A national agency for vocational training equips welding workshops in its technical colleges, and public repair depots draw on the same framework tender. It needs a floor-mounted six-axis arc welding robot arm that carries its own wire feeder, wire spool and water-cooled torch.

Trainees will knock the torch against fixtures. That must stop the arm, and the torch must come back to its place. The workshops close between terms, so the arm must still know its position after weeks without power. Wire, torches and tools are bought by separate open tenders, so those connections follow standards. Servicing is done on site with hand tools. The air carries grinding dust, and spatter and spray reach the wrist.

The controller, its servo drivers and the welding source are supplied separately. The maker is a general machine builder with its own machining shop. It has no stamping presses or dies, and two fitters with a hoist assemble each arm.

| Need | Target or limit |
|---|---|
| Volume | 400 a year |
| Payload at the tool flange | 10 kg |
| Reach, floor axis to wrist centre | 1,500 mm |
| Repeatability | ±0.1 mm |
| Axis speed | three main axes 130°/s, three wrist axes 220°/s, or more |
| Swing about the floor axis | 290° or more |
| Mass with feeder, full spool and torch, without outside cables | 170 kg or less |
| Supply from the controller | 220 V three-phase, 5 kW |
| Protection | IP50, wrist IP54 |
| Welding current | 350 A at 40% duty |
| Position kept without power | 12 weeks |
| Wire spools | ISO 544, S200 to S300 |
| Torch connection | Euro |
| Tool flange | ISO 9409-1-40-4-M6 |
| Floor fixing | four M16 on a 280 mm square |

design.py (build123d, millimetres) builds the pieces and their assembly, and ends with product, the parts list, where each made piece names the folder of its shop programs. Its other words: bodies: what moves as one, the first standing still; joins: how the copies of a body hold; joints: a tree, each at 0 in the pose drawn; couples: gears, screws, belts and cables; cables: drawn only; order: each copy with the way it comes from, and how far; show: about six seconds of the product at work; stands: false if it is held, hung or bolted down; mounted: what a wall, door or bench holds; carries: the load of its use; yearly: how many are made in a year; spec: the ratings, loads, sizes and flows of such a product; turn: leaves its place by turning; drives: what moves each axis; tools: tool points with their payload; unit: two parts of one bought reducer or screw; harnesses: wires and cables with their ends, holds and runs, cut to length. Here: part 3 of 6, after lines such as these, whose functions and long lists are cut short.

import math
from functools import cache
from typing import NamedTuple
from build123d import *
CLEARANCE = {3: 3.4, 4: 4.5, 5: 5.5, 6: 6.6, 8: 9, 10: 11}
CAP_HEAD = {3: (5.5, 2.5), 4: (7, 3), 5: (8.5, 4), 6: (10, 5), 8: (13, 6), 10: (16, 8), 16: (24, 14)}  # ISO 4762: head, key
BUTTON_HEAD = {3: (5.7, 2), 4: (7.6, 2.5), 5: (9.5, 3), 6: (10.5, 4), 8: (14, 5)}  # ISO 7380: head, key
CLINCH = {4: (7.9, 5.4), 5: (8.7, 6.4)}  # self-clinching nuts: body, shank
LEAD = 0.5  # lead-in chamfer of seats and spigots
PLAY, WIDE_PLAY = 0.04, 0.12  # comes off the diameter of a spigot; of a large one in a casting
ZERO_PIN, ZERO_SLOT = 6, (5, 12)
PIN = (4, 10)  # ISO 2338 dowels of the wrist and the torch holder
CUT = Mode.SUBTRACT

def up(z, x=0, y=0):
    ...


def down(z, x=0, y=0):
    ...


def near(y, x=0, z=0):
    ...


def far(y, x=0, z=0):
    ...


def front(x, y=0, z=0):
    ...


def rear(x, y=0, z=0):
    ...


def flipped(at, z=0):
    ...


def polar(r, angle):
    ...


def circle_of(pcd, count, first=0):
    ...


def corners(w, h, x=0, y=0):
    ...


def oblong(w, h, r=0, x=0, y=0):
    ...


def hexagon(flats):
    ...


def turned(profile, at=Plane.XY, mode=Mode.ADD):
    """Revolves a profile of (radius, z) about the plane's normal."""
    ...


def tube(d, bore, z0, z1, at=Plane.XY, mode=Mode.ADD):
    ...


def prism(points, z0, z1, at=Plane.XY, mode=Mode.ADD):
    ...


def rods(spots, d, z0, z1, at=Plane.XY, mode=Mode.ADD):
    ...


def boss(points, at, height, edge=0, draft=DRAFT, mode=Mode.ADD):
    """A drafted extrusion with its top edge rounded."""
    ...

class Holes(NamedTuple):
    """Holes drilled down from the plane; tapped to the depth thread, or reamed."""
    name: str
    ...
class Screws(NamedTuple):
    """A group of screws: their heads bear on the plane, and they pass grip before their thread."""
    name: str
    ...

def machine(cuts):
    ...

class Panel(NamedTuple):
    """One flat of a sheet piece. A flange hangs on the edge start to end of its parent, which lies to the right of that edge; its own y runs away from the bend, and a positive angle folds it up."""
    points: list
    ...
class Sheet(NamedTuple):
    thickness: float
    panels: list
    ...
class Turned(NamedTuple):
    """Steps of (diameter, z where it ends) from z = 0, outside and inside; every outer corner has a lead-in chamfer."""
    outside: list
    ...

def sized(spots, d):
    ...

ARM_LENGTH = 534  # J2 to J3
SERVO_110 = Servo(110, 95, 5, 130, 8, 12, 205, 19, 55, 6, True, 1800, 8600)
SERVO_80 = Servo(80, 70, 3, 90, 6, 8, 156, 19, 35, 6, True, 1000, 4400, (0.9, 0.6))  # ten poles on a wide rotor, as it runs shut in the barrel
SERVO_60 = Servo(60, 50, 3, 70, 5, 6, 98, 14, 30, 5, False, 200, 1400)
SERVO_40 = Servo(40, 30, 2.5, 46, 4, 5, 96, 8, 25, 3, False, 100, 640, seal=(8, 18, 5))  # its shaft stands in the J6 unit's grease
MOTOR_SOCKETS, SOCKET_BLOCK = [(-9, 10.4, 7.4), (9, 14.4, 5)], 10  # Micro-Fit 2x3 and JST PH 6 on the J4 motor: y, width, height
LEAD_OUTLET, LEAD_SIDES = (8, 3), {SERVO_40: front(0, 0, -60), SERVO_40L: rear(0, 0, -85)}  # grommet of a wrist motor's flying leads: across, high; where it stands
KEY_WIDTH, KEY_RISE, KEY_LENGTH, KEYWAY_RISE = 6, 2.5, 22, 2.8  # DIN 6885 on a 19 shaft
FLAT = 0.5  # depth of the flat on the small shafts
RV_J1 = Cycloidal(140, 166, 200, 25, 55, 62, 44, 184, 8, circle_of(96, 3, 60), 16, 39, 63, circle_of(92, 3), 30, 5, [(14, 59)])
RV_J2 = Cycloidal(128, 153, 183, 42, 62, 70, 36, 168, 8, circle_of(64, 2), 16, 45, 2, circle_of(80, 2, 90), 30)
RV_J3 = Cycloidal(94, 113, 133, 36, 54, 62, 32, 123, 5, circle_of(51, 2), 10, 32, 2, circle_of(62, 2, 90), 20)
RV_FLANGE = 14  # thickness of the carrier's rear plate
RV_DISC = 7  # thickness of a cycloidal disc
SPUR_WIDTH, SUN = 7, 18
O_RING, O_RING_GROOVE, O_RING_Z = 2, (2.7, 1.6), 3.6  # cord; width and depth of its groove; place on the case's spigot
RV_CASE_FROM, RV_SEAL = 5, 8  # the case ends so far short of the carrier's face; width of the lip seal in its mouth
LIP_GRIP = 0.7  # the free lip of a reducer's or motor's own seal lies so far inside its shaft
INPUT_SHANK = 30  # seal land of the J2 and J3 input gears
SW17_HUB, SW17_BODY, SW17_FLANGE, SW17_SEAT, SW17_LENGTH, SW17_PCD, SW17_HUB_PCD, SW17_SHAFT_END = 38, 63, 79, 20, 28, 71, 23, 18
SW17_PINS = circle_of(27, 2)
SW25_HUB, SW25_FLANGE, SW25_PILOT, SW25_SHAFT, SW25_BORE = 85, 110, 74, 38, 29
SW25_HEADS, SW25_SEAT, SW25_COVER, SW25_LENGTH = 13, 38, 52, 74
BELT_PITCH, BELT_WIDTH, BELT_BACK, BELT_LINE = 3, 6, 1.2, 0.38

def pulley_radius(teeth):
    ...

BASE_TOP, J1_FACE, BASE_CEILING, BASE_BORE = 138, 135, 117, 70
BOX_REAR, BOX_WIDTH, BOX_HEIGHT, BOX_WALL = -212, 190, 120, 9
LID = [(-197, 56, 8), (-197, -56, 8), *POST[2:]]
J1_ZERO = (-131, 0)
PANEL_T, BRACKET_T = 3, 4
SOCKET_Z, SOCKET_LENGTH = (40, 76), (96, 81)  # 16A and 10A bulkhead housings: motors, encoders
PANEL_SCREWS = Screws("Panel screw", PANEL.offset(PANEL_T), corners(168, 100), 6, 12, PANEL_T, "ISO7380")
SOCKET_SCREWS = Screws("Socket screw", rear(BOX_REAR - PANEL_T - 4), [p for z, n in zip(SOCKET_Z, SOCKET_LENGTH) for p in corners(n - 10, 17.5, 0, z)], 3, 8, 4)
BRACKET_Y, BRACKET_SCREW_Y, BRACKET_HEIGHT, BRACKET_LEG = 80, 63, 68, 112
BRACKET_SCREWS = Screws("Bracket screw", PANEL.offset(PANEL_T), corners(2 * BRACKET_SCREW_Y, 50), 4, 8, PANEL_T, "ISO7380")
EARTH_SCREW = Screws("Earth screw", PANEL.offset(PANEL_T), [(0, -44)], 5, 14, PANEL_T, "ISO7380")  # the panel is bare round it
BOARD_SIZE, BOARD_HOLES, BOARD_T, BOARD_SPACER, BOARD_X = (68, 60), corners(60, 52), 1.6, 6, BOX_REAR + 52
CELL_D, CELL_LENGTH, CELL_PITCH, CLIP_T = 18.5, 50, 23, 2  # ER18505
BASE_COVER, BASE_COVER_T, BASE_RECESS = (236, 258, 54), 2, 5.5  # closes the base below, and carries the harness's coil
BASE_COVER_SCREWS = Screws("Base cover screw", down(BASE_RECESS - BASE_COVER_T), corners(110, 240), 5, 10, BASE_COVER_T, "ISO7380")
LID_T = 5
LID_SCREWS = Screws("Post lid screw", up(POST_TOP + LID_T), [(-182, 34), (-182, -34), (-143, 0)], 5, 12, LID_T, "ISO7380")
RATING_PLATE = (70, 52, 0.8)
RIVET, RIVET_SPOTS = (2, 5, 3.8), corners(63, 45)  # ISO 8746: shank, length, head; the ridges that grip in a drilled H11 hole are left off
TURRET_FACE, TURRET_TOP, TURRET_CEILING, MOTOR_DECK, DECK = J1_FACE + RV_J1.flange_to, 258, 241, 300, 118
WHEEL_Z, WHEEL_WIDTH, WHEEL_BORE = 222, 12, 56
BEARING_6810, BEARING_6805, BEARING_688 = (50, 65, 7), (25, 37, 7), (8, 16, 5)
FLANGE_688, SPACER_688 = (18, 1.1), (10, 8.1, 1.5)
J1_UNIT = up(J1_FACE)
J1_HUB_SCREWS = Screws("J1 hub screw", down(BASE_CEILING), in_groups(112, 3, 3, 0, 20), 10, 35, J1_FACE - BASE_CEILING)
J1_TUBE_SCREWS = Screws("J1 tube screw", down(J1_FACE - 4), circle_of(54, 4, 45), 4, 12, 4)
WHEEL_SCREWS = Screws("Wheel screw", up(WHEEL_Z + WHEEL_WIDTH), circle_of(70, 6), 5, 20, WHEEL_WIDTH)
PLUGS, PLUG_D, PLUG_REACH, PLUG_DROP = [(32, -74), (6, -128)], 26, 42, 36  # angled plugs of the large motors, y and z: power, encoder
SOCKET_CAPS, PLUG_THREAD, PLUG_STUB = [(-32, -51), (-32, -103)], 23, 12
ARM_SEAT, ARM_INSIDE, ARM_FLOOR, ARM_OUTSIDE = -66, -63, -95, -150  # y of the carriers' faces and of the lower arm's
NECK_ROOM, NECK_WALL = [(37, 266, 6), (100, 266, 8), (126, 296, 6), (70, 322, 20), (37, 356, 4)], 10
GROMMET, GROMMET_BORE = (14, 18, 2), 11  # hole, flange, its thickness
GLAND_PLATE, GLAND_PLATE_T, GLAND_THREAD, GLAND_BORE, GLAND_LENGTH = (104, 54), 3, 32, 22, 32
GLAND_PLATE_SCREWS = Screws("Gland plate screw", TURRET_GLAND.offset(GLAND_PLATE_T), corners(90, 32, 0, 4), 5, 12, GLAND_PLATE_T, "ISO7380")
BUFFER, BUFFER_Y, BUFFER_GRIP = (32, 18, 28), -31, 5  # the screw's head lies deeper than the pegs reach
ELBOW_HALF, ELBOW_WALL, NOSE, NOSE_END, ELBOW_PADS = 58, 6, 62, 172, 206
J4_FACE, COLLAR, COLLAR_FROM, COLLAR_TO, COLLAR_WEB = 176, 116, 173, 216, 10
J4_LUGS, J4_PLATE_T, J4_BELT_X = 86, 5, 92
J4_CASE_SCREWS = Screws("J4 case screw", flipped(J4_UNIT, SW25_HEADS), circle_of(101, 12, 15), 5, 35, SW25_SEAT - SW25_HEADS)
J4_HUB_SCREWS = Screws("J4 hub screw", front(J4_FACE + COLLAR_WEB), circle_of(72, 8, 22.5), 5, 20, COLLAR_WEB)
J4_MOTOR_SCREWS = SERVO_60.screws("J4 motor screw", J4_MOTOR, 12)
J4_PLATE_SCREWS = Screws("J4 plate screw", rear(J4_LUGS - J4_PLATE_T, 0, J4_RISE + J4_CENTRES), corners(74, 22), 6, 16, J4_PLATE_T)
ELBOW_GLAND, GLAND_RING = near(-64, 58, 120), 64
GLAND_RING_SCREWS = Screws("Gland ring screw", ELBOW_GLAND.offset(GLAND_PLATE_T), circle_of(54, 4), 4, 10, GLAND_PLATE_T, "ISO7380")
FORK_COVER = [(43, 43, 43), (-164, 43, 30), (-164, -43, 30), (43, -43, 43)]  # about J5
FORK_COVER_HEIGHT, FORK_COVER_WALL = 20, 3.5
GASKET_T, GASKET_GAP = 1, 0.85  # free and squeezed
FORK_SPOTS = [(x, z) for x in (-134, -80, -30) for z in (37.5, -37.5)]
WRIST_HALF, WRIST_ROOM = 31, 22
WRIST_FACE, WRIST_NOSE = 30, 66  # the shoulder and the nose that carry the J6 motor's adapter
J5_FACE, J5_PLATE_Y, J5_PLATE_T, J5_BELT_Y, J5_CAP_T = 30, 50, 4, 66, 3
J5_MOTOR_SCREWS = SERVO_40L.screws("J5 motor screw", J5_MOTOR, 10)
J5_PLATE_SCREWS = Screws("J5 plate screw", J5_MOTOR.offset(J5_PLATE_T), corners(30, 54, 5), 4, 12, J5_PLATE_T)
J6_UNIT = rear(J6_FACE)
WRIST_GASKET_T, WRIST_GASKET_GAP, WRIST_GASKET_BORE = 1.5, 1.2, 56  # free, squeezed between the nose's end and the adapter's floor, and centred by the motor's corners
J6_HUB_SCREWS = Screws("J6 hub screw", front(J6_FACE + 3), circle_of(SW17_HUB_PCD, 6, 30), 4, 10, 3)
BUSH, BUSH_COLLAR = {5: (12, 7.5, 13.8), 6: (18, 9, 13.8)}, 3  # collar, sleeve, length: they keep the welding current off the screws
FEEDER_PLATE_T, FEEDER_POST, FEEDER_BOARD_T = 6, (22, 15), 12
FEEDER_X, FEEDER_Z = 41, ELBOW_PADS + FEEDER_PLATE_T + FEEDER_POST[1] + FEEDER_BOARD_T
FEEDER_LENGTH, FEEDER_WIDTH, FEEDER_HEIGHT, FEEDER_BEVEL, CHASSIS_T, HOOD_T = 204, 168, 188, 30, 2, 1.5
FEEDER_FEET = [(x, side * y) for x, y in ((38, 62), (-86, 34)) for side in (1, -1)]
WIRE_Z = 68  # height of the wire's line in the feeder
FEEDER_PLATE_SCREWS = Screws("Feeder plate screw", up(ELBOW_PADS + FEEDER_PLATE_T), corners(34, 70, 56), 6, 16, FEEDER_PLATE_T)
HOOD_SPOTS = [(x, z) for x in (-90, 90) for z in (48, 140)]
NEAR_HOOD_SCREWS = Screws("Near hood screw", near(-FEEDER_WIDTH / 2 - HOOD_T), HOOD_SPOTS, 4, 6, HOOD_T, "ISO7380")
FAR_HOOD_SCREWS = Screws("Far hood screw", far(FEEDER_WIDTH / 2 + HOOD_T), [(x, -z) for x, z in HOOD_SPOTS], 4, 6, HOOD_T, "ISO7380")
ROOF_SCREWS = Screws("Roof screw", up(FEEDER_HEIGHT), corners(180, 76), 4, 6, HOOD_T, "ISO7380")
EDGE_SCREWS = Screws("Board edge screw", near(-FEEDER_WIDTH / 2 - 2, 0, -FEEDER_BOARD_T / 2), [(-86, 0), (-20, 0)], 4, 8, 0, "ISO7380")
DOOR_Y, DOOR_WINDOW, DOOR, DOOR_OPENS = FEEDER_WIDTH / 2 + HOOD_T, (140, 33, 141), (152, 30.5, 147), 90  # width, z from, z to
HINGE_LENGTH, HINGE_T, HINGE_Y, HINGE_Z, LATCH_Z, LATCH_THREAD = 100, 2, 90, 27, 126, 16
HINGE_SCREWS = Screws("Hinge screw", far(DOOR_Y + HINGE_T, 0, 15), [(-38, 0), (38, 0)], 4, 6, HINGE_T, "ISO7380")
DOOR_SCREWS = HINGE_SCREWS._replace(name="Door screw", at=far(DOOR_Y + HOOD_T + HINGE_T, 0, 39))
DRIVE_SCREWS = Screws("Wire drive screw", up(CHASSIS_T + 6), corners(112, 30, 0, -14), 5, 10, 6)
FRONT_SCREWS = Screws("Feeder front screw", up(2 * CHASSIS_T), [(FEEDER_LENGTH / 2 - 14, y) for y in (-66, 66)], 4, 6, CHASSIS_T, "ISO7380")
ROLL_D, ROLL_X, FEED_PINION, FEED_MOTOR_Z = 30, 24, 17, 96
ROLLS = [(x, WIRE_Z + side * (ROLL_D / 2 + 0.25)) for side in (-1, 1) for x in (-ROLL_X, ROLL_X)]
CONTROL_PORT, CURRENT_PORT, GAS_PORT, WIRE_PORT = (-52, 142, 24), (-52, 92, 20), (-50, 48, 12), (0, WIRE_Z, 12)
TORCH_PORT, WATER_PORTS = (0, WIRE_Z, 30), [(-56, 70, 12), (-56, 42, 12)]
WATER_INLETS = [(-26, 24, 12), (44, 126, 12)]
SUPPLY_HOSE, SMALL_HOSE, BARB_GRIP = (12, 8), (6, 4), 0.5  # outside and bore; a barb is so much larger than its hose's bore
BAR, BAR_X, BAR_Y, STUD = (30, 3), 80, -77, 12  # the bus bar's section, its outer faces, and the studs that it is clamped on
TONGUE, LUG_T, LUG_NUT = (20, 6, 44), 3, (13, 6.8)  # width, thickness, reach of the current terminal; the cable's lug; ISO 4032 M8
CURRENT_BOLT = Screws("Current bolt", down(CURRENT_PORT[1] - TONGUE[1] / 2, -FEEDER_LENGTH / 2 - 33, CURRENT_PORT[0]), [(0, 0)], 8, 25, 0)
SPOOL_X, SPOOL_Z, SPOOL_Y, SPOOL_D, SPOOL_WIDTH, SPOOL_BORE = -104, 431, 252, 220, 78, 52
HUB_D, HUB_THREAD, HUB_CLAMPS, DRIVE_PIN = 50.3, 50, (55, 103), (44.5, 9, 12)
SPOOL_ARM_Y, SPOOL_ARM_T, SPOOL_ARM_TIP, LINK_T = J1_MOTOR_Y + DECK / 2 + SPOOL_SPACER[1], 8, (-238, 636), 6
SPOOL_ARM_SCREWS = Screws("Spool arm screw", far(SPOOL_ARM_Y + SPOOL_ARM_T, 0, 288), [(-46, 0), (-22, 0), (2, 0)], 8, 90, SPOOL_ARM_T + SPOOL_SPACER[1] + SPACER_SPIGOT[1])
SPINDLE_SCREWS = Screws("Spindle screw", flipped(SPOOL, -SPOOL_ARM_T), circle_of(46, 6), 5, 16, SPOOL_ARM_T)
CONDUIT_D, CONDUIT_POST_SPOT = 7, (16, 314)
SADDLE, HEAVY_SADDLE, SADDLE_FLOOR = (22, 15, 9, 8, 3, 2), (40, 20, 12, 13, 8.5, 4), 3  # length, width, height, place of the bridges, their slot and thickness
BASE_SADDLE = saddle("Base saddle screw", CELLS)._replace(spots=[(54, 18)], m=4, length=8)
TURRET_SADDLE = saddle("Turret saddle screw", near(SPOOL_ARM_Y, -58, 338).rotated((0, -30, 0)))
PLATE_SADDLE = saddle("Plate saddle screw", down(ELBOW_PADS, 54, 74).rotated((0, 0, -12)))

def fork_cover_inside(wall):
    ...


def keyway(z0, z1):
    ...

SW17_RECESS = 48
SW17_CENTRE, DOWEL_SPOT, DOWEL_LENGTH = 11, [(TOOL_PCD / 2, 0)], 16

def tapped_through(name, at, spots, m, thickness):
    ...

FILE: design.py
REAR_PANEL = Sheet(PANEL_T, [Panel(oblong(BOX_WIDTH - 5, BOX_HEIGHT - 3, 8), sized(PANEL_SCREWS.spots, CLEARANCE[6]) + sized(BRACKET_SCREWS.spots, CLEARANCE[4]) + sized(EARTH_SCREW.spots, CLEARANCE[5]),
                                   [oblong(n - 21, 22, 2, 0, z - BOX_HEIGHT / 2) for z, n in zip(SOCKET_Z, SOCKET_LENGTH)])],
                   [tapped_through("socket screw", up(PANEL_T, 0, -BOX_HEIGHT / 2), SOCKET_SCREWS.spots, 3, PANEL_T)])


def make_rear_panel():
    return REAR_PANEL.build()


BRACKET_HEEL = BRACKET_Y - 2 * BRACKET_T
PANEL_BRACKET = Sheet(BRACKET_T, [Panel([(BRACKET_HEEL, -BRACKET_HEIGHT / 2), (BRACKET_HEEL, BRACKET_HEIGHT / 2), (52, BRACKET_HEIGHT / 2, 3), (52, -BRACKET_HEIGHT / 2, 3)]),
                                  Panel([(0, 0), (BRACKET_HEIGHT, 0), (BRACKET_HEIGHT, BRACKET_LEG, 3), (0, BRACKET_LEG, 3)], start=(BRACKET_HEEL, BRACKET_HEIGHT / 2), end=(BRACKET_HEEL, -BRACKET_HEIGHT / 2))],
                      [tapped_through("panel screw", down(0), [p for p in BRACKET_SCREWS.spots if p[0] > 0], 4, BRACKET_T),
                       tapped_through("board screw", front(BRACKET_Y, 0, BOARD_X - BOX_REAR), [p[::-1] for p in BOARD_HOLES], 3, BRACKET_T),
                       tapped_through("saddle screw", front(BRACKET_Y, 0, BOARD_X - BOX_REAR), [p[::-1] for p in BASE_SADDLE.spots], BASE_SADDLE.m, BRACKET_T)])


def make_panel_bracket():
    return PANEL_BRACKET.build()


BASE_COVER_SHEET = Sheet(BASE_COVER_T, [Panel(oblong(BASE_COVER[0] - 2, BASE_COVER[1] - 2, BASE_COVER[2] - 1), sized(BASE_COVER_SCREWS.spots, CLEARANCE[5] + 0.5))])


def make_base_cover():
    return BASE_COVER_SHEET.build()


POST_LID = Sheet(LID_T, [Panel(LID, sized(LID_SCREWS.spots, CLEARANCE[5]) + [(*J1_ZERO, ZERO_PIN + 1)])])


def make_post_lid():
    return POST_LID.build()


RATING_SHEET = Sheet(RATING_PLATE[2], [Panel(oblong(*RATING_PLATE[:2], 2), sized(RIVET_SPOTS, RIVET[0] + 0.4))])


def make_rating_plate():
    return RATING_SHEET.build()


GLAND_SHEET = Sheet(GLAND_PLATE_T, [Panel(oblong(*GLAND_PLATE, 8), sized(GLAND_PLATE_SCREWS.spots, CLEARANCE[5]) + [(0, 0, GLAND_THREAD + 0.5)])])


def make_gland_plate():
    return GLAND_SHEET.build()


BELT_TAKE_UP = 3
J4_PLATE = Sheet(J4_PLATE_T, [Panel([(28, 30, 4), (-28, 30, 4), (-45, 19, 5), (-45, -19, 5), (-28, -30, 4), (28, -30, 4), (45, -19, 5), (45, 19, 5)], [(0, 0, SERVO_60.pilot + 0.3)],
                                    [oblong(CLEARANCE[6], CLEARANCE[6] + BELT_TAKE_UP, CLEARANCE[6] / 2, *p) for p in J4_PLATE_SCREWS.spots])],
                 [tapped_through("motor screw", up(J4_PLATE_T), J4_MOTOR_SCREWS.spots, SERVO_60.m, J4_PLATE_T)])


def make_j4_motor_plate():
    return J4_PLATE.build()


J5_PLATE = Sheet(J5_PLATE_T, [Panel(oblong(52, 65, 9, 4), [(0, 0, SERVO_40.pilot + 0.3)], [oblong(CLEARANCE[4] + BELT_TAKE_UP, CLEARANCE[4], CLEARANCE[4] / 2, *p) for p in J5_PLATE_SCREWS.spots])],
                 [tapped_through("motor screw", up(J5_PLATE_T), J5_MOTOR_SCREWS.spots, SERVO_40.m, J5_PLATE_T)])


def make_j5_motor_plate():
    return J5_PLATE.build()


GUIDE_X, GUIDE_T, GUIDE_HALF, GUIDE_CRANK = -60, 3, 22, 45  # a thin tail, cranked up behind the feeder
TAIL_Z, TAIL_END, CONDUIT_X, TIE_X = 226, -320, -256, -229  # its underside; where it ends, passes the wire conduit, and has a tab for the welding supply's tie
GUIDE_SCREWS = Screws("Guide screw", up(ELBOW_PADS + FEEDER_PLATE_T + GUIDE_T, GUIDE_X), corners(20, 26), 5, 10, GUIDE_T, "ISO7380")
FEEDER_PLATE = Sheet(FEEDER_PLATE_T, [Panel([(95, -76, 8), (95, 86, 8), (20, 86, 20), (GUIDE_X - 17, 38, 12), (GUIDE_X - 17, -38, 12), (56, -76, 20)], sized(FEEDER_PLATE_SCREWS.spots, CLEARANCE[6]))],
                     [tapped_through("feeder screw", up(FEEDER_PLATE_T, FEEDER_X), FEEDER_FEET, 6, FEEDER_PLATE_T), tapped_through("guide screw", up(FEEDER_PLATE_T, GUIDE_X), GUIDE_SCREWS.spots, 5, FEEDER_PLATE_T),
                      tapped_through("saddle screw", up(FEEDER_PLATE_T), [tuple(PLATE_SADDLE.at.origin)[:2]], 5, FEEDER_PLATE_T)])


def make_feeder_plate():
    return FEEDER_PLATE.build()


def conduit_guide():
    """Foot, ramp and tail; a web on the tail's far edge stiffens it. The tail's own x runs across it from the near edge, its y to the rear."""
    wide, foot, clear, (cos, sin) = 2 * GUIDE_HALF, 18, 24, polar(1, GUIDE_CRANK)  # the web starts clear of the crank's die
    ramp = (TAIL_Z - ELBOW_PADS - FEEDER_PLATE_T - 3 * GUIDE_T * (1 - cos)) / sin
    start = GUIDE_X - foot - 3 * GUIDE_T * sin - ramp * cos
    long, web, tie, step = start - TAIL_END, start - CONDUIT_X, start - TIE_X, 2 * GUIDE_T + 2
    tail = [(0, 0), (wide, 0), (wide, clear - 4), (wide - step, clear - 4), (wide - step, web + 4), (wide, web + 4), (wide, long, 10), (0, long, 10),
            (0, tie + 14), (step, tie + 14), (step, tie - 14), (0, tie - 14)]
    return Sheet(GUIDE_T, [Panel([(foot, GUIDE_HALF, 4), (-foot, GUIDE_HALF), (-foot, -GUIDE_HALF), (foot, -GUIDE_HALF, 4)], sized(GUIDE_SCREWS.spots, CLEARANCE[5])),
                           Panel(oblong(wide, ramp, 0, GUIDE_HALF, ramp / 2), start=(-foot, -GUIDE_HALF), end=(-foot, GUIDE_HALF), angle=GUIDE_CRANK),
                           Panel(tail, [(GUIDE_HALF - 4, web, 12), (GUIDE_HALF, long - 20, 12)], [], 1, (0, ramp), (wide, ramp), -GUIDE_CRANK),
                           Panel([(0, 0), (20, 0), (20, 18, 4), (0, 18, 4)], parent=2, start=(step, tie - 10), end=(step, tie + 10)),
                           Panel([(0, 0), (web - clear, 0), (web - clear, 14, 3), (web - 72, 34, 8), (24, 34, 8)], [(32, 25, 6), (48, 25, 6)], parent=2, start=(wide - step, web), end=(wide - step, clear))])


CONDUIT_GUIDE = conduit_guide()


def make_conduit_guide():
    return CONDUIT_GUIDE.build()


FEEDER_BOARD = Sheet(FEEDER_BOARD_T, [Panel(oblong(156, FEEDER_WIDTH + 4, 6, -28), sized([(x, y) for x, y in DRIVE_SCREWS.spots if x < 0], 14))],
                     [Holes("bush", up(FEEDER_BOARD_T), FEEDER_FEET, BUSH[6][1], FEEDER_BOARD_T + 1), EDGE_SCREWS.seen_from(Pos(0, 0, -FEEDER_BOARD_T)).tapped()._replace(point=118)])


def make_insulating_board():
    return FEEDER_BOARD.build()


def feeder_end(foot, way, ports, lift, drilled=()):
    """An end wall on its foot, with a tab on either side and on top for the hood's screws."""
    out = 2 * CHASSIS_T + lift
    long, wide, high, bevel = FEEDER_HEEL, FEEDER_FLAT / 2, FEEDER_HEIGHT - HOOD_T - out - 2 * CHASSIS_T, FEEDER_BEVEL - 6.5
    wall = Panel([(0, 0), (2 * wide, 0), (2 * wide, high - bevel), (2 * wide - bevel, high), (bevel, high), (0, high - bevel)],
                 [(wide - way * y, z - out, d + 0.4) for y, z, d in ports], start=(way * long, way * wide), end=(way * long, -way * wide))
    tab = [(0, 0), (120, 0), (120, 16, 3), (0, 16, 3)]
    tabs = [Panel(tab, parent=1, start=(0, 30), end=(0, 150)), Panel(tab, parent=1, start=(2 * wide, 150), end=(2 * wide, 30)),
            Panel([(0, 0), (96, 0), (96, 16, 3), (0, 16, 3)], parent=1, start=(wide - 48, high), end=(wide + 48, high))]
    hood = [Holes("hood nut", Plane(Pos(0, 0, -lift) * s.seat.location), [p for p in s.spots if p[0] * way > 0], CLINCH[s.m][1], CHASSIS_T + 1) for s in (NEAR_HOOD_SCREWS, FAR_HOOD_SCREWS, ROOF_SCREWS)]
    return Sheet(CHASSIS_T, [foot, wall, *tabs], [*hood, *drilled])


FEEDER_HEEL, FEEDER_FLAT = FEEDER_LENGTH / 2 - 2 * CHASSIS_T, FEEDER_WIDTH - 4 * CHASSIS_T
FEEDER_CHASSIS = feeder_end(Panel(oblong(FEEDER_HEEL + FEEDER_LENGTH / 2, FEEDER_FLAT, 0, CHASSIS_T), sized(FEEDER_FEET, BUSH[6][1] + 0.3)), -1, [CONTROL_PORT, CURRENT_PORT, GAS_PORT, WIRE_PORT, *WATER_INLETS], 0,
                            [Holes("clinch nut", up(CHASSIS_T), s.spots, CLINCH[s.m][1], CHASSIS_T + 1) for s in (DRIVE_SCREWS, FRONT_SCREWS)])
FEEDER_FRONT_WALL = feeder_end(Panel(oblong(18, FEEDER_FLAT, 0, FEEDER_HEEL - 9), sized(FRONT_SCREWS.spots, CLEARANCE[4])), 1, [TORCH_PORT, *WATER_PORTS], CHASSIS_T)


def make_feeder_chassis():
    return FEEDER_CHASSIS.build()


def make_feeder_front():
    return FEEDER_FRONT_WALL.build()


def feeder_hood():
    """Lies on its roof: two bevels and two sides."""
    setback, long = 2 * HOOD_T * math.tan(math.radians(22.5)), FEEDER_LENGTH + 2
    roof, bevel, side = FEEDER_WIDTH / 2 + HOOD_T - FEEDER_BEVEL - setback, FEEDER_BEVEL * math.sqrt(2) - 2 * setback, FEEDER_HEIGHT - FEEDER_BEVEL - setback
    wide, low, high = DOOR_WINDOW
    panels = [Panel(oblong(long, 2 * roof), sized(ROOF_SCREWS.spots, 5))]
    for way in (1, -1):
        panels.append(Panel(oblong(long, bevel, 0, long / 2, bevel / 2), start=(-way * long / 2, way * roof), end=(way * long / 2, way * roof)))
        panels.append(Panel([(0, 0), (long, 0), (long, side - 1, 3), (0, side - 1, 3)], [(long / 2 + x, side - z, 5) for x, z in HOOD_SPOTS], parent=len(panels) - 1, start=(0, bevel), end=(long, bevel)))
    hinge = [(long / 2 + x, side - HINGE_SCREWS.at.origin.Z, CLINCH[4][1]) for x, _ in HINGE_SCREWS.spots]
    panels[-1] = panels[-1]._replace(holes=panels[-1].holes + hinge, windows=[oblong(wide, high - low, 6, long / 2, side - (low + high) / 2)])
    return Sheet(HOOD_T, [p._replace(angle=45) for p in panels])


def make_feeder_hood():
    return feeder_hood().build()


DOOR_PLACE = near(DOOR_Y + HOOD_T).location
FEEDER_DOOR = Sheet(HOOD_T, [Panel(oblong(DOOR[0], DOOR[2] - DOOR[1], 4, 0, (DOOR[1] + DOOR[2]) / 2), [(x, DOOR_SCREWS.at.origin.Z, CLINCH[4][1]) for x, _ in DOOR_SCREWS.spots] + [(0, LATCH_Z, LATCH_THREAD + 0.4)])])


def make_feeder_door():
    return FEEDER_DOOR.build()


def bus_bar():
    """Passes the feed motor; a fork at either end slides over the stud of the current socket and of the torch socket."""
    (width, t), slot = BAR, STUD / 2 + 0.25
    heel, drop = BAR_X - 2 * t, CURRENT_PORT[1] - TORCH_PORT[1]
    short, long = (port[0] - BAR_Y - 2 * t for port in (CURRENT_PORT, TORCH_PORT))
    fork = lambda x, y: [(x + width / 2, y + 12, 2), (x + slot, y + 12, 1), (x + slot, y - slot, slot), (x - slot, y - slot, slot), (x - slot, y + 12, 1), (x - width / 2, y + 12, 2)]
    return Sheet(t, [Panel(oblong(2 * heel, width)), Panel([(0, 0), (width, 0), *fork(width / 2, short)], start=(-heel, -width / 2), end=(-heel, width / 2)),
                     Panel([(0, 0), (width, 0), (width, 14, 6), (width - drop, long - 8, 6), *fork(width / 2 - drop, long), (-drop, long - 14, 6), (0, 28, 6)], start=(heel, width / 2), end=(heel, -width / 2))])


def make_bus_bar():
    return bus_bar().build()


SPOOL_ARM_PLACE = near(SPOOL_ARM_Y + SPOOL_ARM_T).location
SPOOL_ARM = Sheet(SPOOL_ARM_T, [Panel([(20, 272, 6), (36, 322, 12), (-71, 453, 40), (-136, 512, 120), (-234, 658, 14), (-260, 641, 14), (-168, 492, 120), (-138, 409, 40), (-59, 272, 10)],
                                      sized([(x, SPOOL_ARM_SCREWS.at.origin.Z) for x, _ in SPOOL_ARM_SCREWS.spots] + [CONDUIT_POST_SPOT], CLEARANCE[8]) + [(SPOOL_X, SPOOL_Z, 16.4)])],
                  [Holes("spindle screw", up(SPOOL_ARM_T, SPOOL_X, SPOOL_Z), SPINDLE_SCREWS.spots, CLEARANCE[5], SPOOL_ARM_T + 1), tapped_through("link screw", up(SPOOL_ARM_T), [SPOOL_ARM_TIP], 8, SPOOL_ARM_T),
                   tapped_through("saddle screw", up(SPOOL_ARM_T), [tuple(TURRET_SADDLE.at.origin)[::2]], 5, SPOOL_ARM_T)])


def make_spool_arm():
    return SPOOL_ARM.build()


def fork_gasket():
    """Follows the cover's rim, and is wider along its screws."""
    nose = fork_cover_inside(FORK_COVER_WALL)[0]
    half = [nose, (-20, nose[1], 2), (-26, 32.5, 2), (FORK_COVER[1][0] + 5, 32.5, 22)]
    return Sheet(GASKET_T, [Panel(FORK_COVER, sized(FORK_SPOTS, CLEARANCE[3]), [half + [(x, -y, r) for x, y, r in half[::-1]]])])


def make_fork_gasket():
    return fork_gasket().build()


WRIST_GASKET = Sheet(WRIST_GASKET_T, [Panel(oblong(2 * WRIST_HALF, WRIST_NOSE - 0.4, WRIST_HALF), [(0, 0, WRIST_GASKET_BORE)])])  # shuts the J6 motor's room off from the adapter's windows


def make_wrist_gasket():
    return WRIST_GASKET.build()


GUIDE_LINK = Sheet(LINK_T, [Panel(oblong(88, 24, 8, -32), [(0, 0, CLEARANCE[8]), (-64, 0, 10)])])


def make_guide_link():
    return GUIDE_LINK.build()


def make_encoder_board():
    with BuildPart() as board:
        prism(oblong(*BOARD_SIZE), 0, BOARD_T)
        rods(BOARD_HOLES, 3.2, 0, BOARD_T, mode=CUT)
    return board.part


# ---------------------------------------------------------------- standard parts
@cache
def make_screw(standard, m, length):
    head, key = (CAP_HEAD if standard == "ISO4762" else BUTTON_HEAD)[m]
    tip, high = min(0.12 * m, 0.6), m if standard == "ISO4762" else 0.55 * m
    crown = [(head / 2, 0.9 * m), (head / 2 - 0.09 * m, m)] if standard == "ISO4762" else [(head / 2, 0.15 * high), (0.45 * head, 0.45 * high), (0.62 * key, high)]
    with BuildPart() as screw:
        turned([(0, -length), (m / 2 - tip, -length), (m / 2, tip - length), (m / 2, 0), (head / 2, 0), *crown, (0, high)])
        prism(hexagon(key), 0.45 * high, high, mode=CUT)
    return screw.part


@cache
def make_set_screw():
    with BuildPart() as screw:
        turned([(0, -6), (1.5, -6), (2, -5.5), (2, 0), (0, 0)])
        prism(hexagon(2), -2, 0, mode=CUT)
    return screw.part


@cache
def make_nut(m, flats, height):
    with BuildPart() as nut:
        prism(hexagon(flats), 0, height)
        tube(m, 0, 0, height, mode=CUT)
    return nut.part


@cache
def make_dowel(d, length):
    return Turned([(d, length)], [(0, length)]).build()


@cache
def make_rivet():
    d, length, head = RIVET
    with BuildPart() as rivet:
        turned([(0, -length), (d / 2, -length), (d / 2, 0), (head / 2, 0), (head / 2, 1.3, 1.2), (0, 1.3)])
    return rivet.part


@cache
def make_ring(d, bore, length):
    with BuildPart() as ring:
        tube(d, bore, 0, length)
    return ring.part


def inner_ring_d(size):
    return size[0] + 0.32 * (size[1] - size[0])


def race(size, play):
    """The row of balls goes with the inner ring, and runs in the outer ring's groove."""
    bore, outside, width = size
    r, ball = (inner_ring_d(size) + play) / 2, 0.16 * (outside - bore)
    return [(r, 0), (r, 0.25 * width - play), (r + ball, 0.4 * width - play), (r + ball, 0.6 * width + play), (r, 0.75 * width + play), (r, width)]


@cache
def make_inner_ring(size):
    with BuildPart() as ring:
        turned([(size[0] / 2, 0), *race(size, 0), (size[0] / 2, size[2])])
    return ring.part


@cache
def make_outer_ring(size):
    with BuildPart() as ring:
        turned([(size[1] / 2, 0), *race(size, 0.1), (size[1] / 2, size[2])])
    return ring.part


@cache
def make_flanged_ring():
    with BuildPart() as ring:
        add(make_outer_ring(BEARING_688))
        tube(FLANGE_688[0], BEARING_688[1] - 1, 0, FLANGE_688[1])
    return ring.part


@cache
def make_lip_seal(size):
    shaft, outside, width = size
    with BuildPart() as seal:
        turned([(outside / 2, 0), (outside / 2, width), (shaft / 2 + 0.8, width), (shaft / 2, 2.5), (shaft / 2, 1.5), (shaft / 2 + 2, 1.5), (shaft / 2 + 2, width - 2), (outside / 2 - 1.5, width - 2), (outside / 2 - 1.5, 0)])
    return seal.part


def make_belt(teeth, centres):
    """From the small pulley at the origin to the large one on +x."""
    with BuildPart() as belt:
        for grow, mode in ((BELT_BACK, Mode.ADD), (0.01, CUT)):
            a, b = (pulley_radius(n) + grow for n in teeth)
            angle = 90 + math.degrees(math.asin((b - a) / centres))
            (x0, y0), (x1, y1) = polar(a, angle), polar(b, angle)
            with BuildSketch():
                with BuildLine():
                    ThreePointArc((x0, y0), (-a, 0), (x0, -y0))
                    Line((x0, -y0), (centres + x1, -y1))
                    ThreePointArc((centres + x1, -y1), (centres + b, 0), (centres + x1, y1))
                    Line((centres + x1, y1), (x0, y0))
                make_face()
            extrude(amount=BELT_WIDTH, dir=(0, 0, 1), mode=mode)
    return belt.part


# ---------------------------------------------------------------- servo motors
@cache
def make_motor_case(s):
    half, nook = s.frame / 2, s.pcd / 2 / math.sqrt(2) - CAP_HEAD[s.m][0] / 2 - 0.3
    cross = [(a * p[0] - b * p[1], b * p[0] + a * p[1], p[2]) for a, b in ((1, 0), (0, 1), (-1, 0), (0, -1)) for p in ((half, nook, half / 16), (nook, nook, CAP_HEAD[s.m][0] / 2), (nook, half, half / 16))]
    with BuildPart() as case:
        prism(oblong(s.frame, s.frame, s.m + 1 if s is SERVO_110 else s.m / 2), -s.flange, 0)
        tube(s.pilot - PLAY, 0, 0, s.pilot_height)
        prism(cross, s.at(0.82), -s.flange)
        if s is SERVO_110:
            for side in (1, -1):
                rods([(x, side * (half + 1)) for x in range(-28, 29, 8)], 5, s.at(0.64), -s.flange - 4, mode=CUT)  # cooling ribs
            rods(PLUGS + SOCKET_CAPS, PLUG_THREAD, half - 1, half + PLUG_STUB, front(0))
        elif s is SERVO_80:
            prism(oblong(12, 16, 0, half + 6), s.at(0.82), s.at(0.82) + SOCKET_BLOCK)  # its leads leave toward the flange
        elif s is not SERVO_60:
            rods([(0, 0)], LEAD_OUTLET[0], half - 1, half + LEAD_OUTLET[1], LEAD_SIDES[s])
        else:
            for y, wide, high in MOTOR_SOCKETS:
                prism(oblong(10, wide + 2, 0, half + 5, y), s.at(0.82), s.at(0.82) + SOCKET_BLOCK)
                prism(oblong(high, wide, 0, half + 5, y), s.at(0.82) + SOCKET_BLOCK - 6.5, s.at(0.82) + SOCKET_BLOCK, mode=CUT)
        rods(circle_of(s.pcd, 4, 45), CLEARANCE[s.m], -s.flange, 0, mode=CUT)
        room, bearing, way = s.room / 2, s.shaft + 1, s.shaft / 2 + 0.5
        turned([(0, s.pilot_height), (way, s.pilot_height), (way, -3), (bearing, -3), (bearing, -3 - s.shaft / 2), (room, -3 - s.shaft / 2), (room, s.at(0.56)), (bearing, s.at(0.56)),
                (bearing, s.at(0.56) - s.shaft / 2), (way, s.at(0.56) - s.shaft / 2), (way, s.at(0.66)), (room, s.at(0.66)), (room, s.at(0.82)), (0, s.at(0.82))], mode=CUT)
        if s.seal:
            tube(s.seal[1], 0, s.pilot_height - s.seal[2], s.pilot_height, mode=CUT)
    return case.part


@cache
def make_motor_rotor(s):
    with BuildPart() as rotor:
        r, magnet = s.shaft / 2 - 0.01, s.bore / 2 - 0.5
        turned([(0, s.at(0.94)), (r, s.at(0.94)), (r, s.at(0.5)), (magnet, s.at(0.5)), (magnet, s.at(0.18)), (r, s.at(0.18)), (r, s.shaft_length - LEAD), (r - LEAD, s.shaft_length), (0, s.shaft_length)])
        if s.keyed:
            prism(oblong(KEY_WIDTH - 0.02, KEY_LENGTH, KEY_WIDTH / 2 - 0.1, 0, s.shaft_length - 2 - KEY_LENGTH / 2), r - 2, r + KEY_RISE, front(0))
        else:
            prism(oblong(4, s.shaft, 0, s.shaft / 2 - FLAT + 2), s.pilot_height + 2, s.shaft_length, mode=CUT)
        tube(s.end_screw, 0, s.shaft_length - 3 * s.end_screw, s.shaft_length, mode=CUT)
    return rotor.part


def make_motor_stator(s):
    return make_ring(s.room, s.bore, s.at(0.15) - s.at(0.53))


def make_motor_bearing(s):
    return make_ring(2 * s.shaft + 2, s.shaft + 0.04, s.shaft / 2)


def make_motor_seal(s):
    return flipped(Plane.XY, s.pilot_height).location * make_lip_seal((s.seal[0] - 2 * LIP_GRIP, *s.seal[1:]))


def make_motor_brake(s):
    return make_ring(s.room - 2, s.shaft + 0.1, s.at(0.66) - s.at(0.8))


@cache
def make_motor_encoder(s):
    with BuildPart() as encoder:
        boss(circle_of(s.frame - 2, 8), down(s.at(0.82)), s.length + s.at(0.82), 2)
        tube(s.shaft + 0.1, 0, s.at(0.95), s.at(0.82), mode=CUT)
    return encoder.part


@cache
def make_motor_plug():
    """Right-angled circular plug: its socket is at z = 0, the cable leaves along +y."""
    r = PLUG_D / 2
    with BuildPart() as plug:
        turned([(PLUG_THREAD / 2, 1), (r + 1, 1), (r + 1, 16), (r - 1, 17), (r - 1, PLUG_REACH - r), (0, PLUG_REACH - r), (0, PLUG_STUB), (PLUG_THREAD / 2, PLUG_STUB)])
        with BuildSketch(up(PLUG_REACH - r)):
            Circle(r - 1)
        revolve(axis=Axis((0, r, PLUG_REACH - r), (-1, 0, 0)), revolution_arc=90)
        turned([(0, r), (r, r), (r, PLUG_DROP - 10), (r - 4, PLUG_DROP - 7), (r - 6, PLUG_DROP), (0, PLUG_DROP)], far(0, 0, PLUG_REACH))
    return plug.part


@cache
def make_socket_cap():
    return Turned([(28, 17), (32, 23), (24, 25)], [(PLUG_THREAD, PLUG_STUB - 1), (0, 25)]).build()


# ---------------------------------------------------------------- reducers
def rv_stack(rv):
    """Where the first cycloidal disc begins and the second ends."""
    end = rv.length - RV_FLANGE
    return end - 2 * RV_DISC - 1.5, end


def make_rv_case(rv):
    with BuildPart() as case:
        length = rv.length + rv.lead - RV_CASE_FROM
        add(Turned([(rv.body, rv.flange_from - RV_CASE_FROM), (rv.flange, rv.flange_to - RV_CASE_FROM), (rv.body - PLAY, length)], [(rv.hub + 1, length)]).build().moved(Pos(0, 0, RV_CASE_FROM)))
        for z in rv_bearings(rv):
            tube(rv.hub + 12, 0, z, z + 10, mode=CUT)
        tube(rv.hub + 12, 0, RV_CASE_FROM, RV_CASE_FROM + RV_SEAL, mode=CUT)
        turned(oblong(2 * O_RING_GROOVE[1], O_RING_GROOVE[0], 0, rv.body / 2, rv.flange_to + O_RING_Z), mode=CUT)
        rods(circle_of(rv.hub + 1, 40), 5, *rv_stack(rv))  # ring pins
        rods(circle_of(rv.case_pcd, 16, 11.25), CLEARANCE[rv.case_m], rv.flange_from, rv.flange_to, mode=CUT)
    return case.part


def make_o_ring(rv):
    with BuildPart() as ring:
        with Locations((0, 0, rv.flange_to + O_RING_Z)):
            Torus((rv.body + O_RING) / 2 - O_RING_GROOVE[1], O_RING / 2)
    return ring.part


def make_output_seal(rv):
    """Its lip runs on the carrier, and faces the grease."""
    return flipped(Plane.XY, RV_CASE_FROM + RV_SEAL).location * make_lip_seal((rv.hub - 2 * LIP_GRIP, rv.hub + 12, RV_SEAL))


def rv_bearings(rv):
    start, end = rv_stack(rv)
    return start - 11, end + 1


def make_rv_bearing(rv):
    return make_ring(rv.hub + 12, rv.hub - 10 + 0.06, 10)

def make_rv_carrier(rv, *screws):
    start, end = rv_stack(rv)
    with BuildPart() as carrier:
        add(Turned([(rv.hub - PLAY, rv.length)], [(rv.bore, rv.length)]).build())
        tube(rv.flange, 0, start, end, mode=CUT)
        rods(rv.posts, rv.post, start, end)
        for z in rv_bearings(rv):
            tube(rv.flange, rv.hub - 10, z - 0.03, z + 10.03, mode=CUT)
        rods(rv.cranks, rv.crank, min(rv.spur_z, start - 8), rv.length, mode=CUT)
        if rv.drain:
            rods(rv.drain, 5, 0, start, mode=CUT)
        if rv.spur_z < start:
            rods(rv.cranks, rv.spur + 3, 0, rv.spur_z + SPUR_WIDTH + 1, mode=CUT)
        for group in screws:
            group.thread_holes()
    return carrier.part


@cache
def make_rv_disc(name):
    rv = RV_UNITS[name]
    with BuildPart() as disc:
        tube(rv.hub - 5, rv.bore + 4, 0, RV_DISC)
        rods(rv.posts, rv.post + 4, 0, RV_DISC, mode=CUT)
        rods(rv.cranks, rv.crank + 4, 0, RV_DISC, mode=CUT)
    return disc.part


@cache
def make_rv_crank(name):
    rv = RV_UNITS[name]
    start, end = rv_stack(rv)
    with BuildPart() as crank:
        tube(rv.crank, 0, min(rv.spur_z, start - 8), max(rv.length, rv.spur_z))
        tube(rv.crank + 4, 0, start + 0.5, end - 0.5)
        tube(rv.spur, 0, rv.spur_z, rv.spur_z + SPUR_WIDTH)
    return crank.part


RV_UNITS = {"J1": RV_J1, "J2": RV_J2, "J3": RV_J3}
SLEEVE_Z = J1_FACE + RV_J1.length - BEARING_6810[2]


def make_j1_carrier():
    with BuildPart() as carrier:
        add(make_rv_carrier(RV_J1, *J1_CARRIER_SCREWS))
        tube(BEARING_6810[1], 0, SLEEVE_Z - J1_FACE, RV_J1.length, mode=CUT)
        tube(BEARING_6810[1] - 5, 0, SLEEVE_Z - J1_FACE - 1, RV_J1.length, mode=CUT)
    return carrier.part


J1_CARRIER_SCREWS = [s.seen_from(J1_UNIT.location) for s in (J1_HUB_SCREWS, J1_TUBE_SCREWS)]
J2_CARRIER, J3_CARRIER = far(ARM_SEAT).location, far(ARM_SEAT, ARM_LENGTH).location


def make_input_sleeve():
    journal, z = BEARING_6810[0] + 0.01, lambda height: height - SLEEVE_Z
    with BuildPart() as sleeve:
        add(Turned([(journal, 7), (54, 8), (56, z(WHEEL_Z - 12)), (80, z(WHEEL_Z)), (WHEEL_BORE - PLAY, z(WHEEL_Z + WHEEL_WIDTH)), (54, z(TURRET_CEILING)), (journal, z(TURRET_CEILING + 7))], [(RV_J1.bore, z(TURRET_CEILING + 7))]).build())
        WHEEL_SCREWS.seen_from(Pos(0, 0, SLEEVE_Z)).thread_holes()
    return sleeve.part


def make_input_gear(motor, motor_y):
    """From its teeth, just inside the carrier's face, to the motor."""
    end, floor = motor_y - ARM_SEAT - 8, motor_y - motor.shaft_length - ARM_SEAT - 2
    with BuildPart() as gear:
        add(Turned([(SUN, floor - 8), (INPUT_SHANK, end + 2 * (motor is SERVO_80))], [(11, 7), (CLEARANCE[6], floor), (motor.shaft, end + 2 * (motor is SERVO_80))]).build())
        keyway(floor, end + 2)
    return gear.part


@cache
def make_sw17_case():
    """Circular spline, with the housing of the output bearing."""
    with BuildPart() as case:
        turned([(SW17_HUB / 2 + 0.5, 2), (SW17_BODY / 2 - PLAY / 2, 2, 0.6), (SW17_BODY / 2 - PLAY / 2, SW17_SEAT), (SW17_FLANGE / 2, SW17_SEAT), (SW17_FLANGE / 2, SW17_LENGTH), (SW17_RECESS / 2, SW17_LENGTH),
                (SW17_RECESS / 2, SW17_LENGTH - 2.3), (21.6, SW17_LENGTH - 2.3), (21.6, 11), (27, 11), (27, 4), (SW17_HUB / 2 + 0.5, 4)])
        rods(circle_of(SW17_PCD, 6), CLEARANCE[4], SW17_SEAT, SW17_LENGTH, mode=CUT)
    return case.part


SW17_HUB_SCREWS = J6_HUB_SCREWS.seen_from(J6_UNIT.location)


@cache
def make_sw17_flexspline():
    with BuildPart() as cup:
        r = (SW17_HUB - PLAY) / 2
        turned([(SW17_CENTRE / 2, 0), (r, 0), (r, 3.97), (17, 3.97), (17, 11.03), (21.5, 11.03), (21.5, 25.3), (21, 25.3), (21, 12), (SW17_CENTRE / 2, 12)])
        SW17_HUB_SCREWS.thread_holes()
        rods(SW17_PINS, PIN[0], 0, 6, mode=CUT)
    return cup.part


@cache
def make_sw17_wave_generator():
    with BuildPart() as cam:
        turned([(CLEARANCE[3] / 2, SW17_SHAFT_END - 2), (7, SW17_SHAFT_END - 2), (7, 19), (20.95, 19), (20.95, 25), (7, 25), (7, SW17_LENGTH), (4, SW17_LENGTH), (4, SW17_SHAFT_END), (CLEARANCE[3] / 2, SW17_SHAFT_END)])
        prism(oblong(2, 6, 0, SERVO_40.shaft / 2 - FLAT + 1.02), SW17_SHAFT_END, SW17_LENGTH)
    return cam.part


def make_sw25_case():
    """Flexspline hat, with the outer ring of the output bearing and the rear cover."""
    with BuildPart() as case:
        turned([(SW25_HUB / 2 + 0.5, SW25_HEADS), (SW25_FLANGE / 2, SW25_HEADS), (SW25_FLANGE / 2, SW25_SEAT), (SW25_PILOT / 2 - PLAY / 2, SW25_SEAT), (SW25_PILOT / 2 - PLAY / 2, SW25_COVER, 0.6), (SW25_SHAFT / 2 + 0.02, SW25_COVER),
                (SW25_SHAFT / 2 + 0.02, 36), (31, 36), (31, 8), (31.6, 8), (31.6, 34), (SW25_HUB / 2 + 0.5, 34), (SW25_HUB / 2 + 0.5, 30), (47, 30), (47, 20), (SW25_HUB / 2 + 0.5, 20)])
        rods(J4_CASE_SCREWS.spots, CLEARANCE[5], SW25_HEADS, SW25_SEAT, mode=CUT)
    return case.part


SW25_HUB_SCREWS = J4_HUB_SCREWS.seen_from(rear(J4_FACE).location)


def make_sw25_output():
    """Circular spline."""
    with BuildPart() as ring:
        r = (SW25_HUB - PLAY) / 2
        turned([(SW25_SHAFT / 2 + 0.02, 0), (r, 0, 0.6), (r, 19.97), (38, 19.97), (38, 30.03), (r, 30.03), (r, 33), (31.7, 33), (31.7, 7), (SW25_SHAFT / 2 + 0.02, 7)])
        SW25_HUB_SCREWS.thread_holes()
    return ring.part


def make_sw25_wave_generator():
    with BuildPart() as cam:
        tube(SW25_SHAFT - 0.02, SW25_BORE, 1, SW25_LENGTH)
        tube(61.9, SW25_BORE, 8.5, 17.5)
        prism(oblong(4, SW25_SHAFT, 0, SW25_SHAFT / 2 - FLAT + 2), SW25_LENGTH - 14, SW25_LENGTH, mode=CUT)
    return cam.part


# ---------------------------------------------------------------- fittings
def make_base_socket(length):
    """Bulkhead housing with its insert and locking lever; the panel's face is z = 0."""
    with BuildPart() as socket:
        prism(oblong(length, 29.5, 3), 0, 4)
        prism(oblong(length - 18, 27, 4), 4, 26)
        prism(oblong(length - 24, 21, 2), 20, 26, mode=CUT)
        prism(oblong(length - 28, 17, 1), -12, 28)
        rods([(x, y) for x in range(-24, 25, 6) for y in (-5, 0, 5)], 2, 22, 28, mode=CUT)
        for side in (1, -1):
            prism([(-5, 11, 2), (4, 11, 2), (4, 30, 2), (-8, 30, 2), (-17, 24), (-17, 17)], -0.6, 0.6, front(side * (length / 2 - 8.5)))
        prism(oblong(length - 16, 2, 0, 0, -16), 17, 24)
        rods(corners(length - 10, 17.5), CLEARANCE[3], 0, 4, mode=CUT)
    return socket.part


def gland_body(z):
    prism(hexagon(36), z, z + 7)
    tube(GLAND_THREAD, 0, z + 7, z + 11)
    prism(hexagon(36), z + 11, z + GLAND_LENGTH - 7)
    turned([(0, z + GLAND_LENGTH - 7), (17.5, z + GLAND_LENGTH - 7), (17, z + GLAND_LENGTH, 4), (0, z + GLAND_LENGTH)])
    turned([(0, -12), (14, -12), (14, z + GLAND_LENGTH - 12), (GLAND_BORE / 2, z + GLAND_LENGTH - 9), (GLAND_BORE / 2, z + GLAND_LENGTH), (0, z + GLAND_LENGTH)], mode=CUT)


def make_turret_gland():
    with BuildPart() as gland:
        tube(GLAND_THREAD, 0, -10, 0)
        gland_body(0)
    return gland.part


def make_elbow_gland():
    with BuildPart() as gland:
        tube(GLAND_RING, 0, 0, GLAND_PLATE_T)
        rods(GLAND_RING_SCREWS.spots, CLEARANCE[4], 0, GLAND_PLATE_T, mode=CUT)
        gland_body(GLAND_PLATE_T)
    return gland.part


@cache
def make_lock_nut(thread):
    with BuildPart() as nut:
        prism(hexagon(thread + 5), 0, 5)
        tube(thread, 0, 0, 5, mode=CUT)
    return nut.part


@cache
def make_saddle(size):
    length, width, height, bridge, slot, roof = size
    with BuildPart() as mount:
        prism(oblong(length, width, 3), 0, height)
        prism(oblong(11, width + 2), SADDLE_FLOOR, height, mode=CUT)
        for side in (1, -1):
            prism(oblong(slot, width + 2, 0, side * bridge), SADDLE_FLOOR + 1, height - roof, mode=CUT)
        tube(CLEARANCE[5], 0, 0, SADDLE_FLOOR, mode=CUT)
    return mount.part


@cache
def make_grommet():
    hole, flange, thick = GROMMET
    return Turned([(hole, NECK_WALL), (flange, NECK_WALL + thick)], [(GROMMET_BORE, NECK_WALL + thick)]).build()


@cache
def make_j2_buffer():
    with BuildPart() as block:
        prism(oblong(*BUFFER[:2], 4), 0, BUFFER[2])
        fillet(block.faces().sort_by(Axis.Z)[-1].edges(), 2)
        turned([(0, 0), (CLEARANCE[5] / 2, 0), (CLEARANCE[5] / 2, BUFFER_GRIP), (4.5, BUFFER_GRIP), (4.5, BUFFER[2]), (0, BUFFER[2])], mode=CUT)
    return block.part


CELL_SPOTS = [(side * CELL_PITCH / 2, CLIP_T + CELL_D / 2) for side in (1, -1)]


def make_cell_clip():
    with BuildPart() as clip:
        prism(oblong(*BOARD_SIZE, 3), 0, CLIP_T)
        prism(oblong(24, 2 * CELL_PITCH - 1), CLIP_T, CLIP_T + 0.7 * CELL_D)
        rods(CELL_SPOTS, CELL_D, -12, 12, front(0), CUT)
        rods(BOARD_HOLES, CLEARANCE[3], 0, CLIP_T, mode=CUT)
    return clip.part


# ---------------------------------------------------------------- welding equipment
def fitting(thread, outside, inside, bore):
    """A bulkhead fitting: the wall's outer face is z = 0, outside is +z; steps of (diameter, where it ends) to both sides."""
    with BuildPart() as body:
        add(Turned(outside, [(0, outside[-1][1])]).build())
        for d, depth in ((thread, 10), *inside):
            tube(d, 0, -depth, 0)
        if bore:
            tube(bore, 0, -depth, outside[-1][1], mode=CUT)
    return body.part


SUPPLY_BARB, SMALL_BARB, SMALL_BORE = SUPPLY_HOSE[1] + BARB_GRIP, SMALL_HOSE[1] + BARB_GRIP, 3
COUPLING = [(17, 5), (14, 12), (18, 24)]
COUPLING_REACH, BARB_REACH = 34, 20
STUD_FROM = FEEDER_LENGTH / 2 - BAR_X  # the collar that the bus bar is clamped against, from the wall's outer face
GAS_HOLE_X = 62


def make_control_socket():
    return fitting(CONTROL_PORT[2], [(34, 3), (PLUG_THREAD, 14)], [(18, 14)], 0)


def make_control_plug():
    return Turned([(32, 16), (27, 22), (30, 36), (22, 44), (26, 54)], [(PLUG_THREAD, 11), (0, 54)]).build()


def make_current_socket():
    """A flat tongue for the cable's lug outside, a stud inside."""
    width, thick, reach = TONGUE
    with BuildPart() as socket:
        add(fitting(CURRENT_PORT[2], [(26, 6), (20, 16)], [(CURRENT_PORT[2] - 0.2, STUD_FROM), (STUD, STUD_FROM + 12)], 0))
        prism(oblong(width, thick), 14, reach)
        LUG_BOLT.drill(CURRENT_BOLT.m, 0, thick)
    return socket.part


LUG_BOLT = CURRENT_BOLT.seen_from(rear(-FEEDER_LENGTH / 2, *CURRENT_PORT[:2]).location)


def make_wire_inlet():
    return fitting(WIRE_PORT[2], [(22, 6), (16, 24)], [(8, 48)], 2)


EURO_THREAD = 33  # Euro torch connector, M33x2


def make_torch_socket():
    """A stud for the bus bar inside, with the wire's way through it, and a port for the gas hose."""
    with BuildPart() as socket:
        add(fitting(TORCH_PORT[2], [(52, 4), (EURO_THREAD, 20)], [(22, STUD_FROM), (STUD, STUD_FROM + 12), (10, 46)], 2))
        rods([(0, 0)], SMALL_BORE, 0, 6, near(0, 0, GAS_HOLE_X - FEEDER_LENGTH / 2), CUT)
    return socket.part


PLUG_BARBS, PLUG_BARB_REACH = (28, 40), 28  # along the plug, and from its axis


def make_torch_plug():
    with BuildPart() as plug:
        add(Turned([(50, 22), (38, 48), (32, 66)], [(EURO_THREAD, 16), (2, 66)]).build())
        for z in PLUG_BARBS:
            tube(SMALL_BARB, SMALL_BORE, 17, PLUG_BARB_REACH, near(0, 0, z))
    return plug.part


@cache
def make_water_coupling(barb):
    return fitting(WATER_PORTS[0][2], [*COUPLING, (barb, COUPLING_REACH)], [(SMALL_BARB, BARB_REACH)], SMALL_BORE)


def make_gas_valve():
    """Its inlet passes the wall, whose inner face is z = 0."""
    with BuildPart() as valve:
        prism(oblong(24, 24, 2), -28, 0)
        tube(GAS_PORT[2], 0, 0, 12)
        tube(SUPPLY_BARB, 0, 0, 24)
        tube(SMALL_BARB, 0, -36, 0)
        tube(24, 0, 12, 36, near(0, 0, -14))
        tube(SMALL_BORE, 0, -36, 24, mode=CUT)
    return valve.part


def make_hinge_leaf():
    """The leaf on the hood, with the pin, and a ledge that stops the door."""
    y, z, side = HINGE_Y, HINGE_Z, front(0)
    with BuildPart() as leaf:
        prism([(DOOR_Y, 10), (DOOR_Y + HINGE_T, 10), (DOOR_Y + HINGE_T, z - 7), (y + 7, z - 7, 2), (y + 7, z + 1), (y + 3.5, z + 1), (y + 3.5, z - 3.5), (DOOR_Y, z - 3.5)], -HINGE_LENGTH / 2, HINGE_LENGTH / 2, side)
        rods([(y, z)], 3, -HINGE_LENGTH / 2, HINGE_LENGTH / 2, side)
        for start in (-HINGE_LENGTH / 2, HINGE_LENGTH / 4):
            prism([(y - 3, z - 4), (y + 3, z - 4), (y + 3, z + 3, 3), (y - 3, z + 3, 3)], start, start + HINGE_LENGTH / 4, side)
        HINGE_SCREWS.drill(CLEARANCE[4], 0, HINGE_T)
    return leaf.part


def make_hinge_flap():
    y, z, side, knuckle = HINGE_Y, HINGE_Z, front(0), HINGE_LENGTH / 4 - 0.1
    with BuildPart() as flap:
        prism(oblong(HINGE_T, 13.5, 0, DOOR_Y + HOOD_T + HINGE_T / 2, z + 10.25), -HINGE_LENGTH / 2, HINGE_LENGTH / 2, side)
        prism(oblong(HINGE_T, 4, 0, DOOR_Y + HOOD_T + HINGE_T / 2, z + 2), -knuckle, knuckle, side)
        rods([(y, z)], 6.1, -knuckle, knuckle, side)
        rods([(y, z)], 3.1, -knuckle, knuckle, side, CUT)
        DOOR_SCREWS.drill(CLEARANCE[4], 0, HINGE_T)
    return flap.part


LATCH = far(DOOR_Y + HOOD_T, 0, LATCH_Z)


def make_latch_case():
    return fitting(LATCH_THREAD, [(22, 3)], [], 8.1)


def make_latch_knob():
    with BuildPart() as knob:
        tube(8, 0, -13, 3.05)
        tube(16, 0, 3.05, 6)
        prism(oblong(5, 30, 2), 5, 16)
    return knob.part


def make_latch_cam():
    """Cranked, so that its tip bears on the inside of the hood."""
    with BuildPart() as cam:
        prism([(8, -13), (-14, -13), (-16, -5), (-23, -5), (-23, -3.4), (-21, -2 * HOOD_T), (-14.5, -2 * HOOD_T), (-12.5, -10.05), (8, -10.05)], -7, 7, front(0))
        tube(8, 0, -13, -10, mode=CUT)
    return cam.part


@cache
def make_clinch_nut(m):
    with BuildPart() as nut:
        tube(CLINCH[m][0], m, 0, 2)
        tube(CLINCH[m][1], m, -0.9, 0)
    return nut.part


@cache
def make_insulating_bush(m):
    """Its collar lies under the screw's head, which bears on z = 0."""
    collar, d, length = BUSH[m]
    with BuildPart() as bush:
        tube(collar, m + 0.3, -BUSH_COLLAR, 0)
        tube(d - 0.1, m + 0.3, -BUSH_COLLAR - length, -BUSH_COLLAR)
    return bush.part


def make_wire_drive():
    """Plate with its foot, gearbox and disc motor, spindles, wire guide, pressure arms and their knobs."""
    side, rolls = far(0), [(x, -z) for x, z in ROLLS]
    with BuildPart() as drive:
        prism(oblong(124, 44, 4, 0, -14), CHASSIS_T, CHASSIS_T + 6)
        prism(oblong(100, 116, 6, 0, -62), -22, -12, side)
        prism(oblong(60, 84, 20, 0, -82), -40, -22, side)
        turned([(0, 40), (50, 40, 3), (50, 64, 6), (16, 64), (16, 70, 2), (0, 70)], near(0, 0, FEED_MOTOR_Z))
        rods(rolls, 10, -12, 9, side)
        rods(rolls, 16, 6.1, 11, side)
        prism(oblong(14, 12, 1, 0, -WIRE_Z - 1), -12, 5, side)
        rods([(0, WIRE_Z)], 2, -8, 8, front(0), CUT)
        rods(rolls, ROLL_D + 10, -11.9, -5.5, side, CUT)
        rods(rolls, 10, -12, 0, side)
        rods([(0, rolls[0][1])], 8.06, -30, -12, side, CUT)
        for way in (1, -1):
            prism(oblong(44, 12, 3, way * 26, -WIRE_Z - 44), -12, 8, side)
            turned([(0, 0), (4, 0), (4, 8), (10, 8), (10, 38, 3), (0, 38)], up(WIRE_Z + 50, way * 40))
        machine([DRIVE_SCREWS.clear()])
    return drive.part


@cache
def make_feed_roll():
    """A grooved roll, with its gear behind it."""
    with BuildPart() as roll:
        turned([(5.03, -11.8), (ROLL_D / 2, -11.8), (ROLL_D / 2, -6.8), (12, -6.8), (12, -6), (ROLL_D / 2, -6), (ROLL_D / 2, -0.6), (ROLL_D / 2 - 0.3, 0), (ROLL_D / 2, 0.6), (ROLL_D / 2, 6), (5.03, 6)])
    return roll.part


def make_feed_pinion():
    with BuildPart() as pinion:
        tube(FEED_PINION, 0, -11.8, -6)
        tube(8, 0, -29.9, -11.8)
    return pinion.part


def make_spool():
    with BuildPart() as spool:
        r, w = SPOOL_D / 2, SPOOL_WIDTH
        turned([(SPOOL_BORE / 2, 0), (r, 0), (r, 7), (r - 14, 7), (r - 14, w - 7), (r, w - 7), (r, w), (SPOOL_BORE / 2, w)])
        for face in (up(0), down(w)):
            for inner, outer, ribs, depth in ((SPOOL_BORE / 2 + 4, 54, 4, 30), (58, r - 4, 24, 4)):
                with BuildSketch(face):
                    Circle(outer)
                    Circle(inner, mode=CUT)
                    with PolarLocations((inner + outer) / 2, ribs):
                        Rectangle(outer - inner + 2, 2.5, mode=CUT)
                extrude(amount=depth, mode=CUT)
        rods([(DRIVE_PIN[0], 0)], 16, 0, 31)
        rods([(DRIVE_PIN[0], 0)], 10, 0, 25, mode=CUT)
    return spool.part
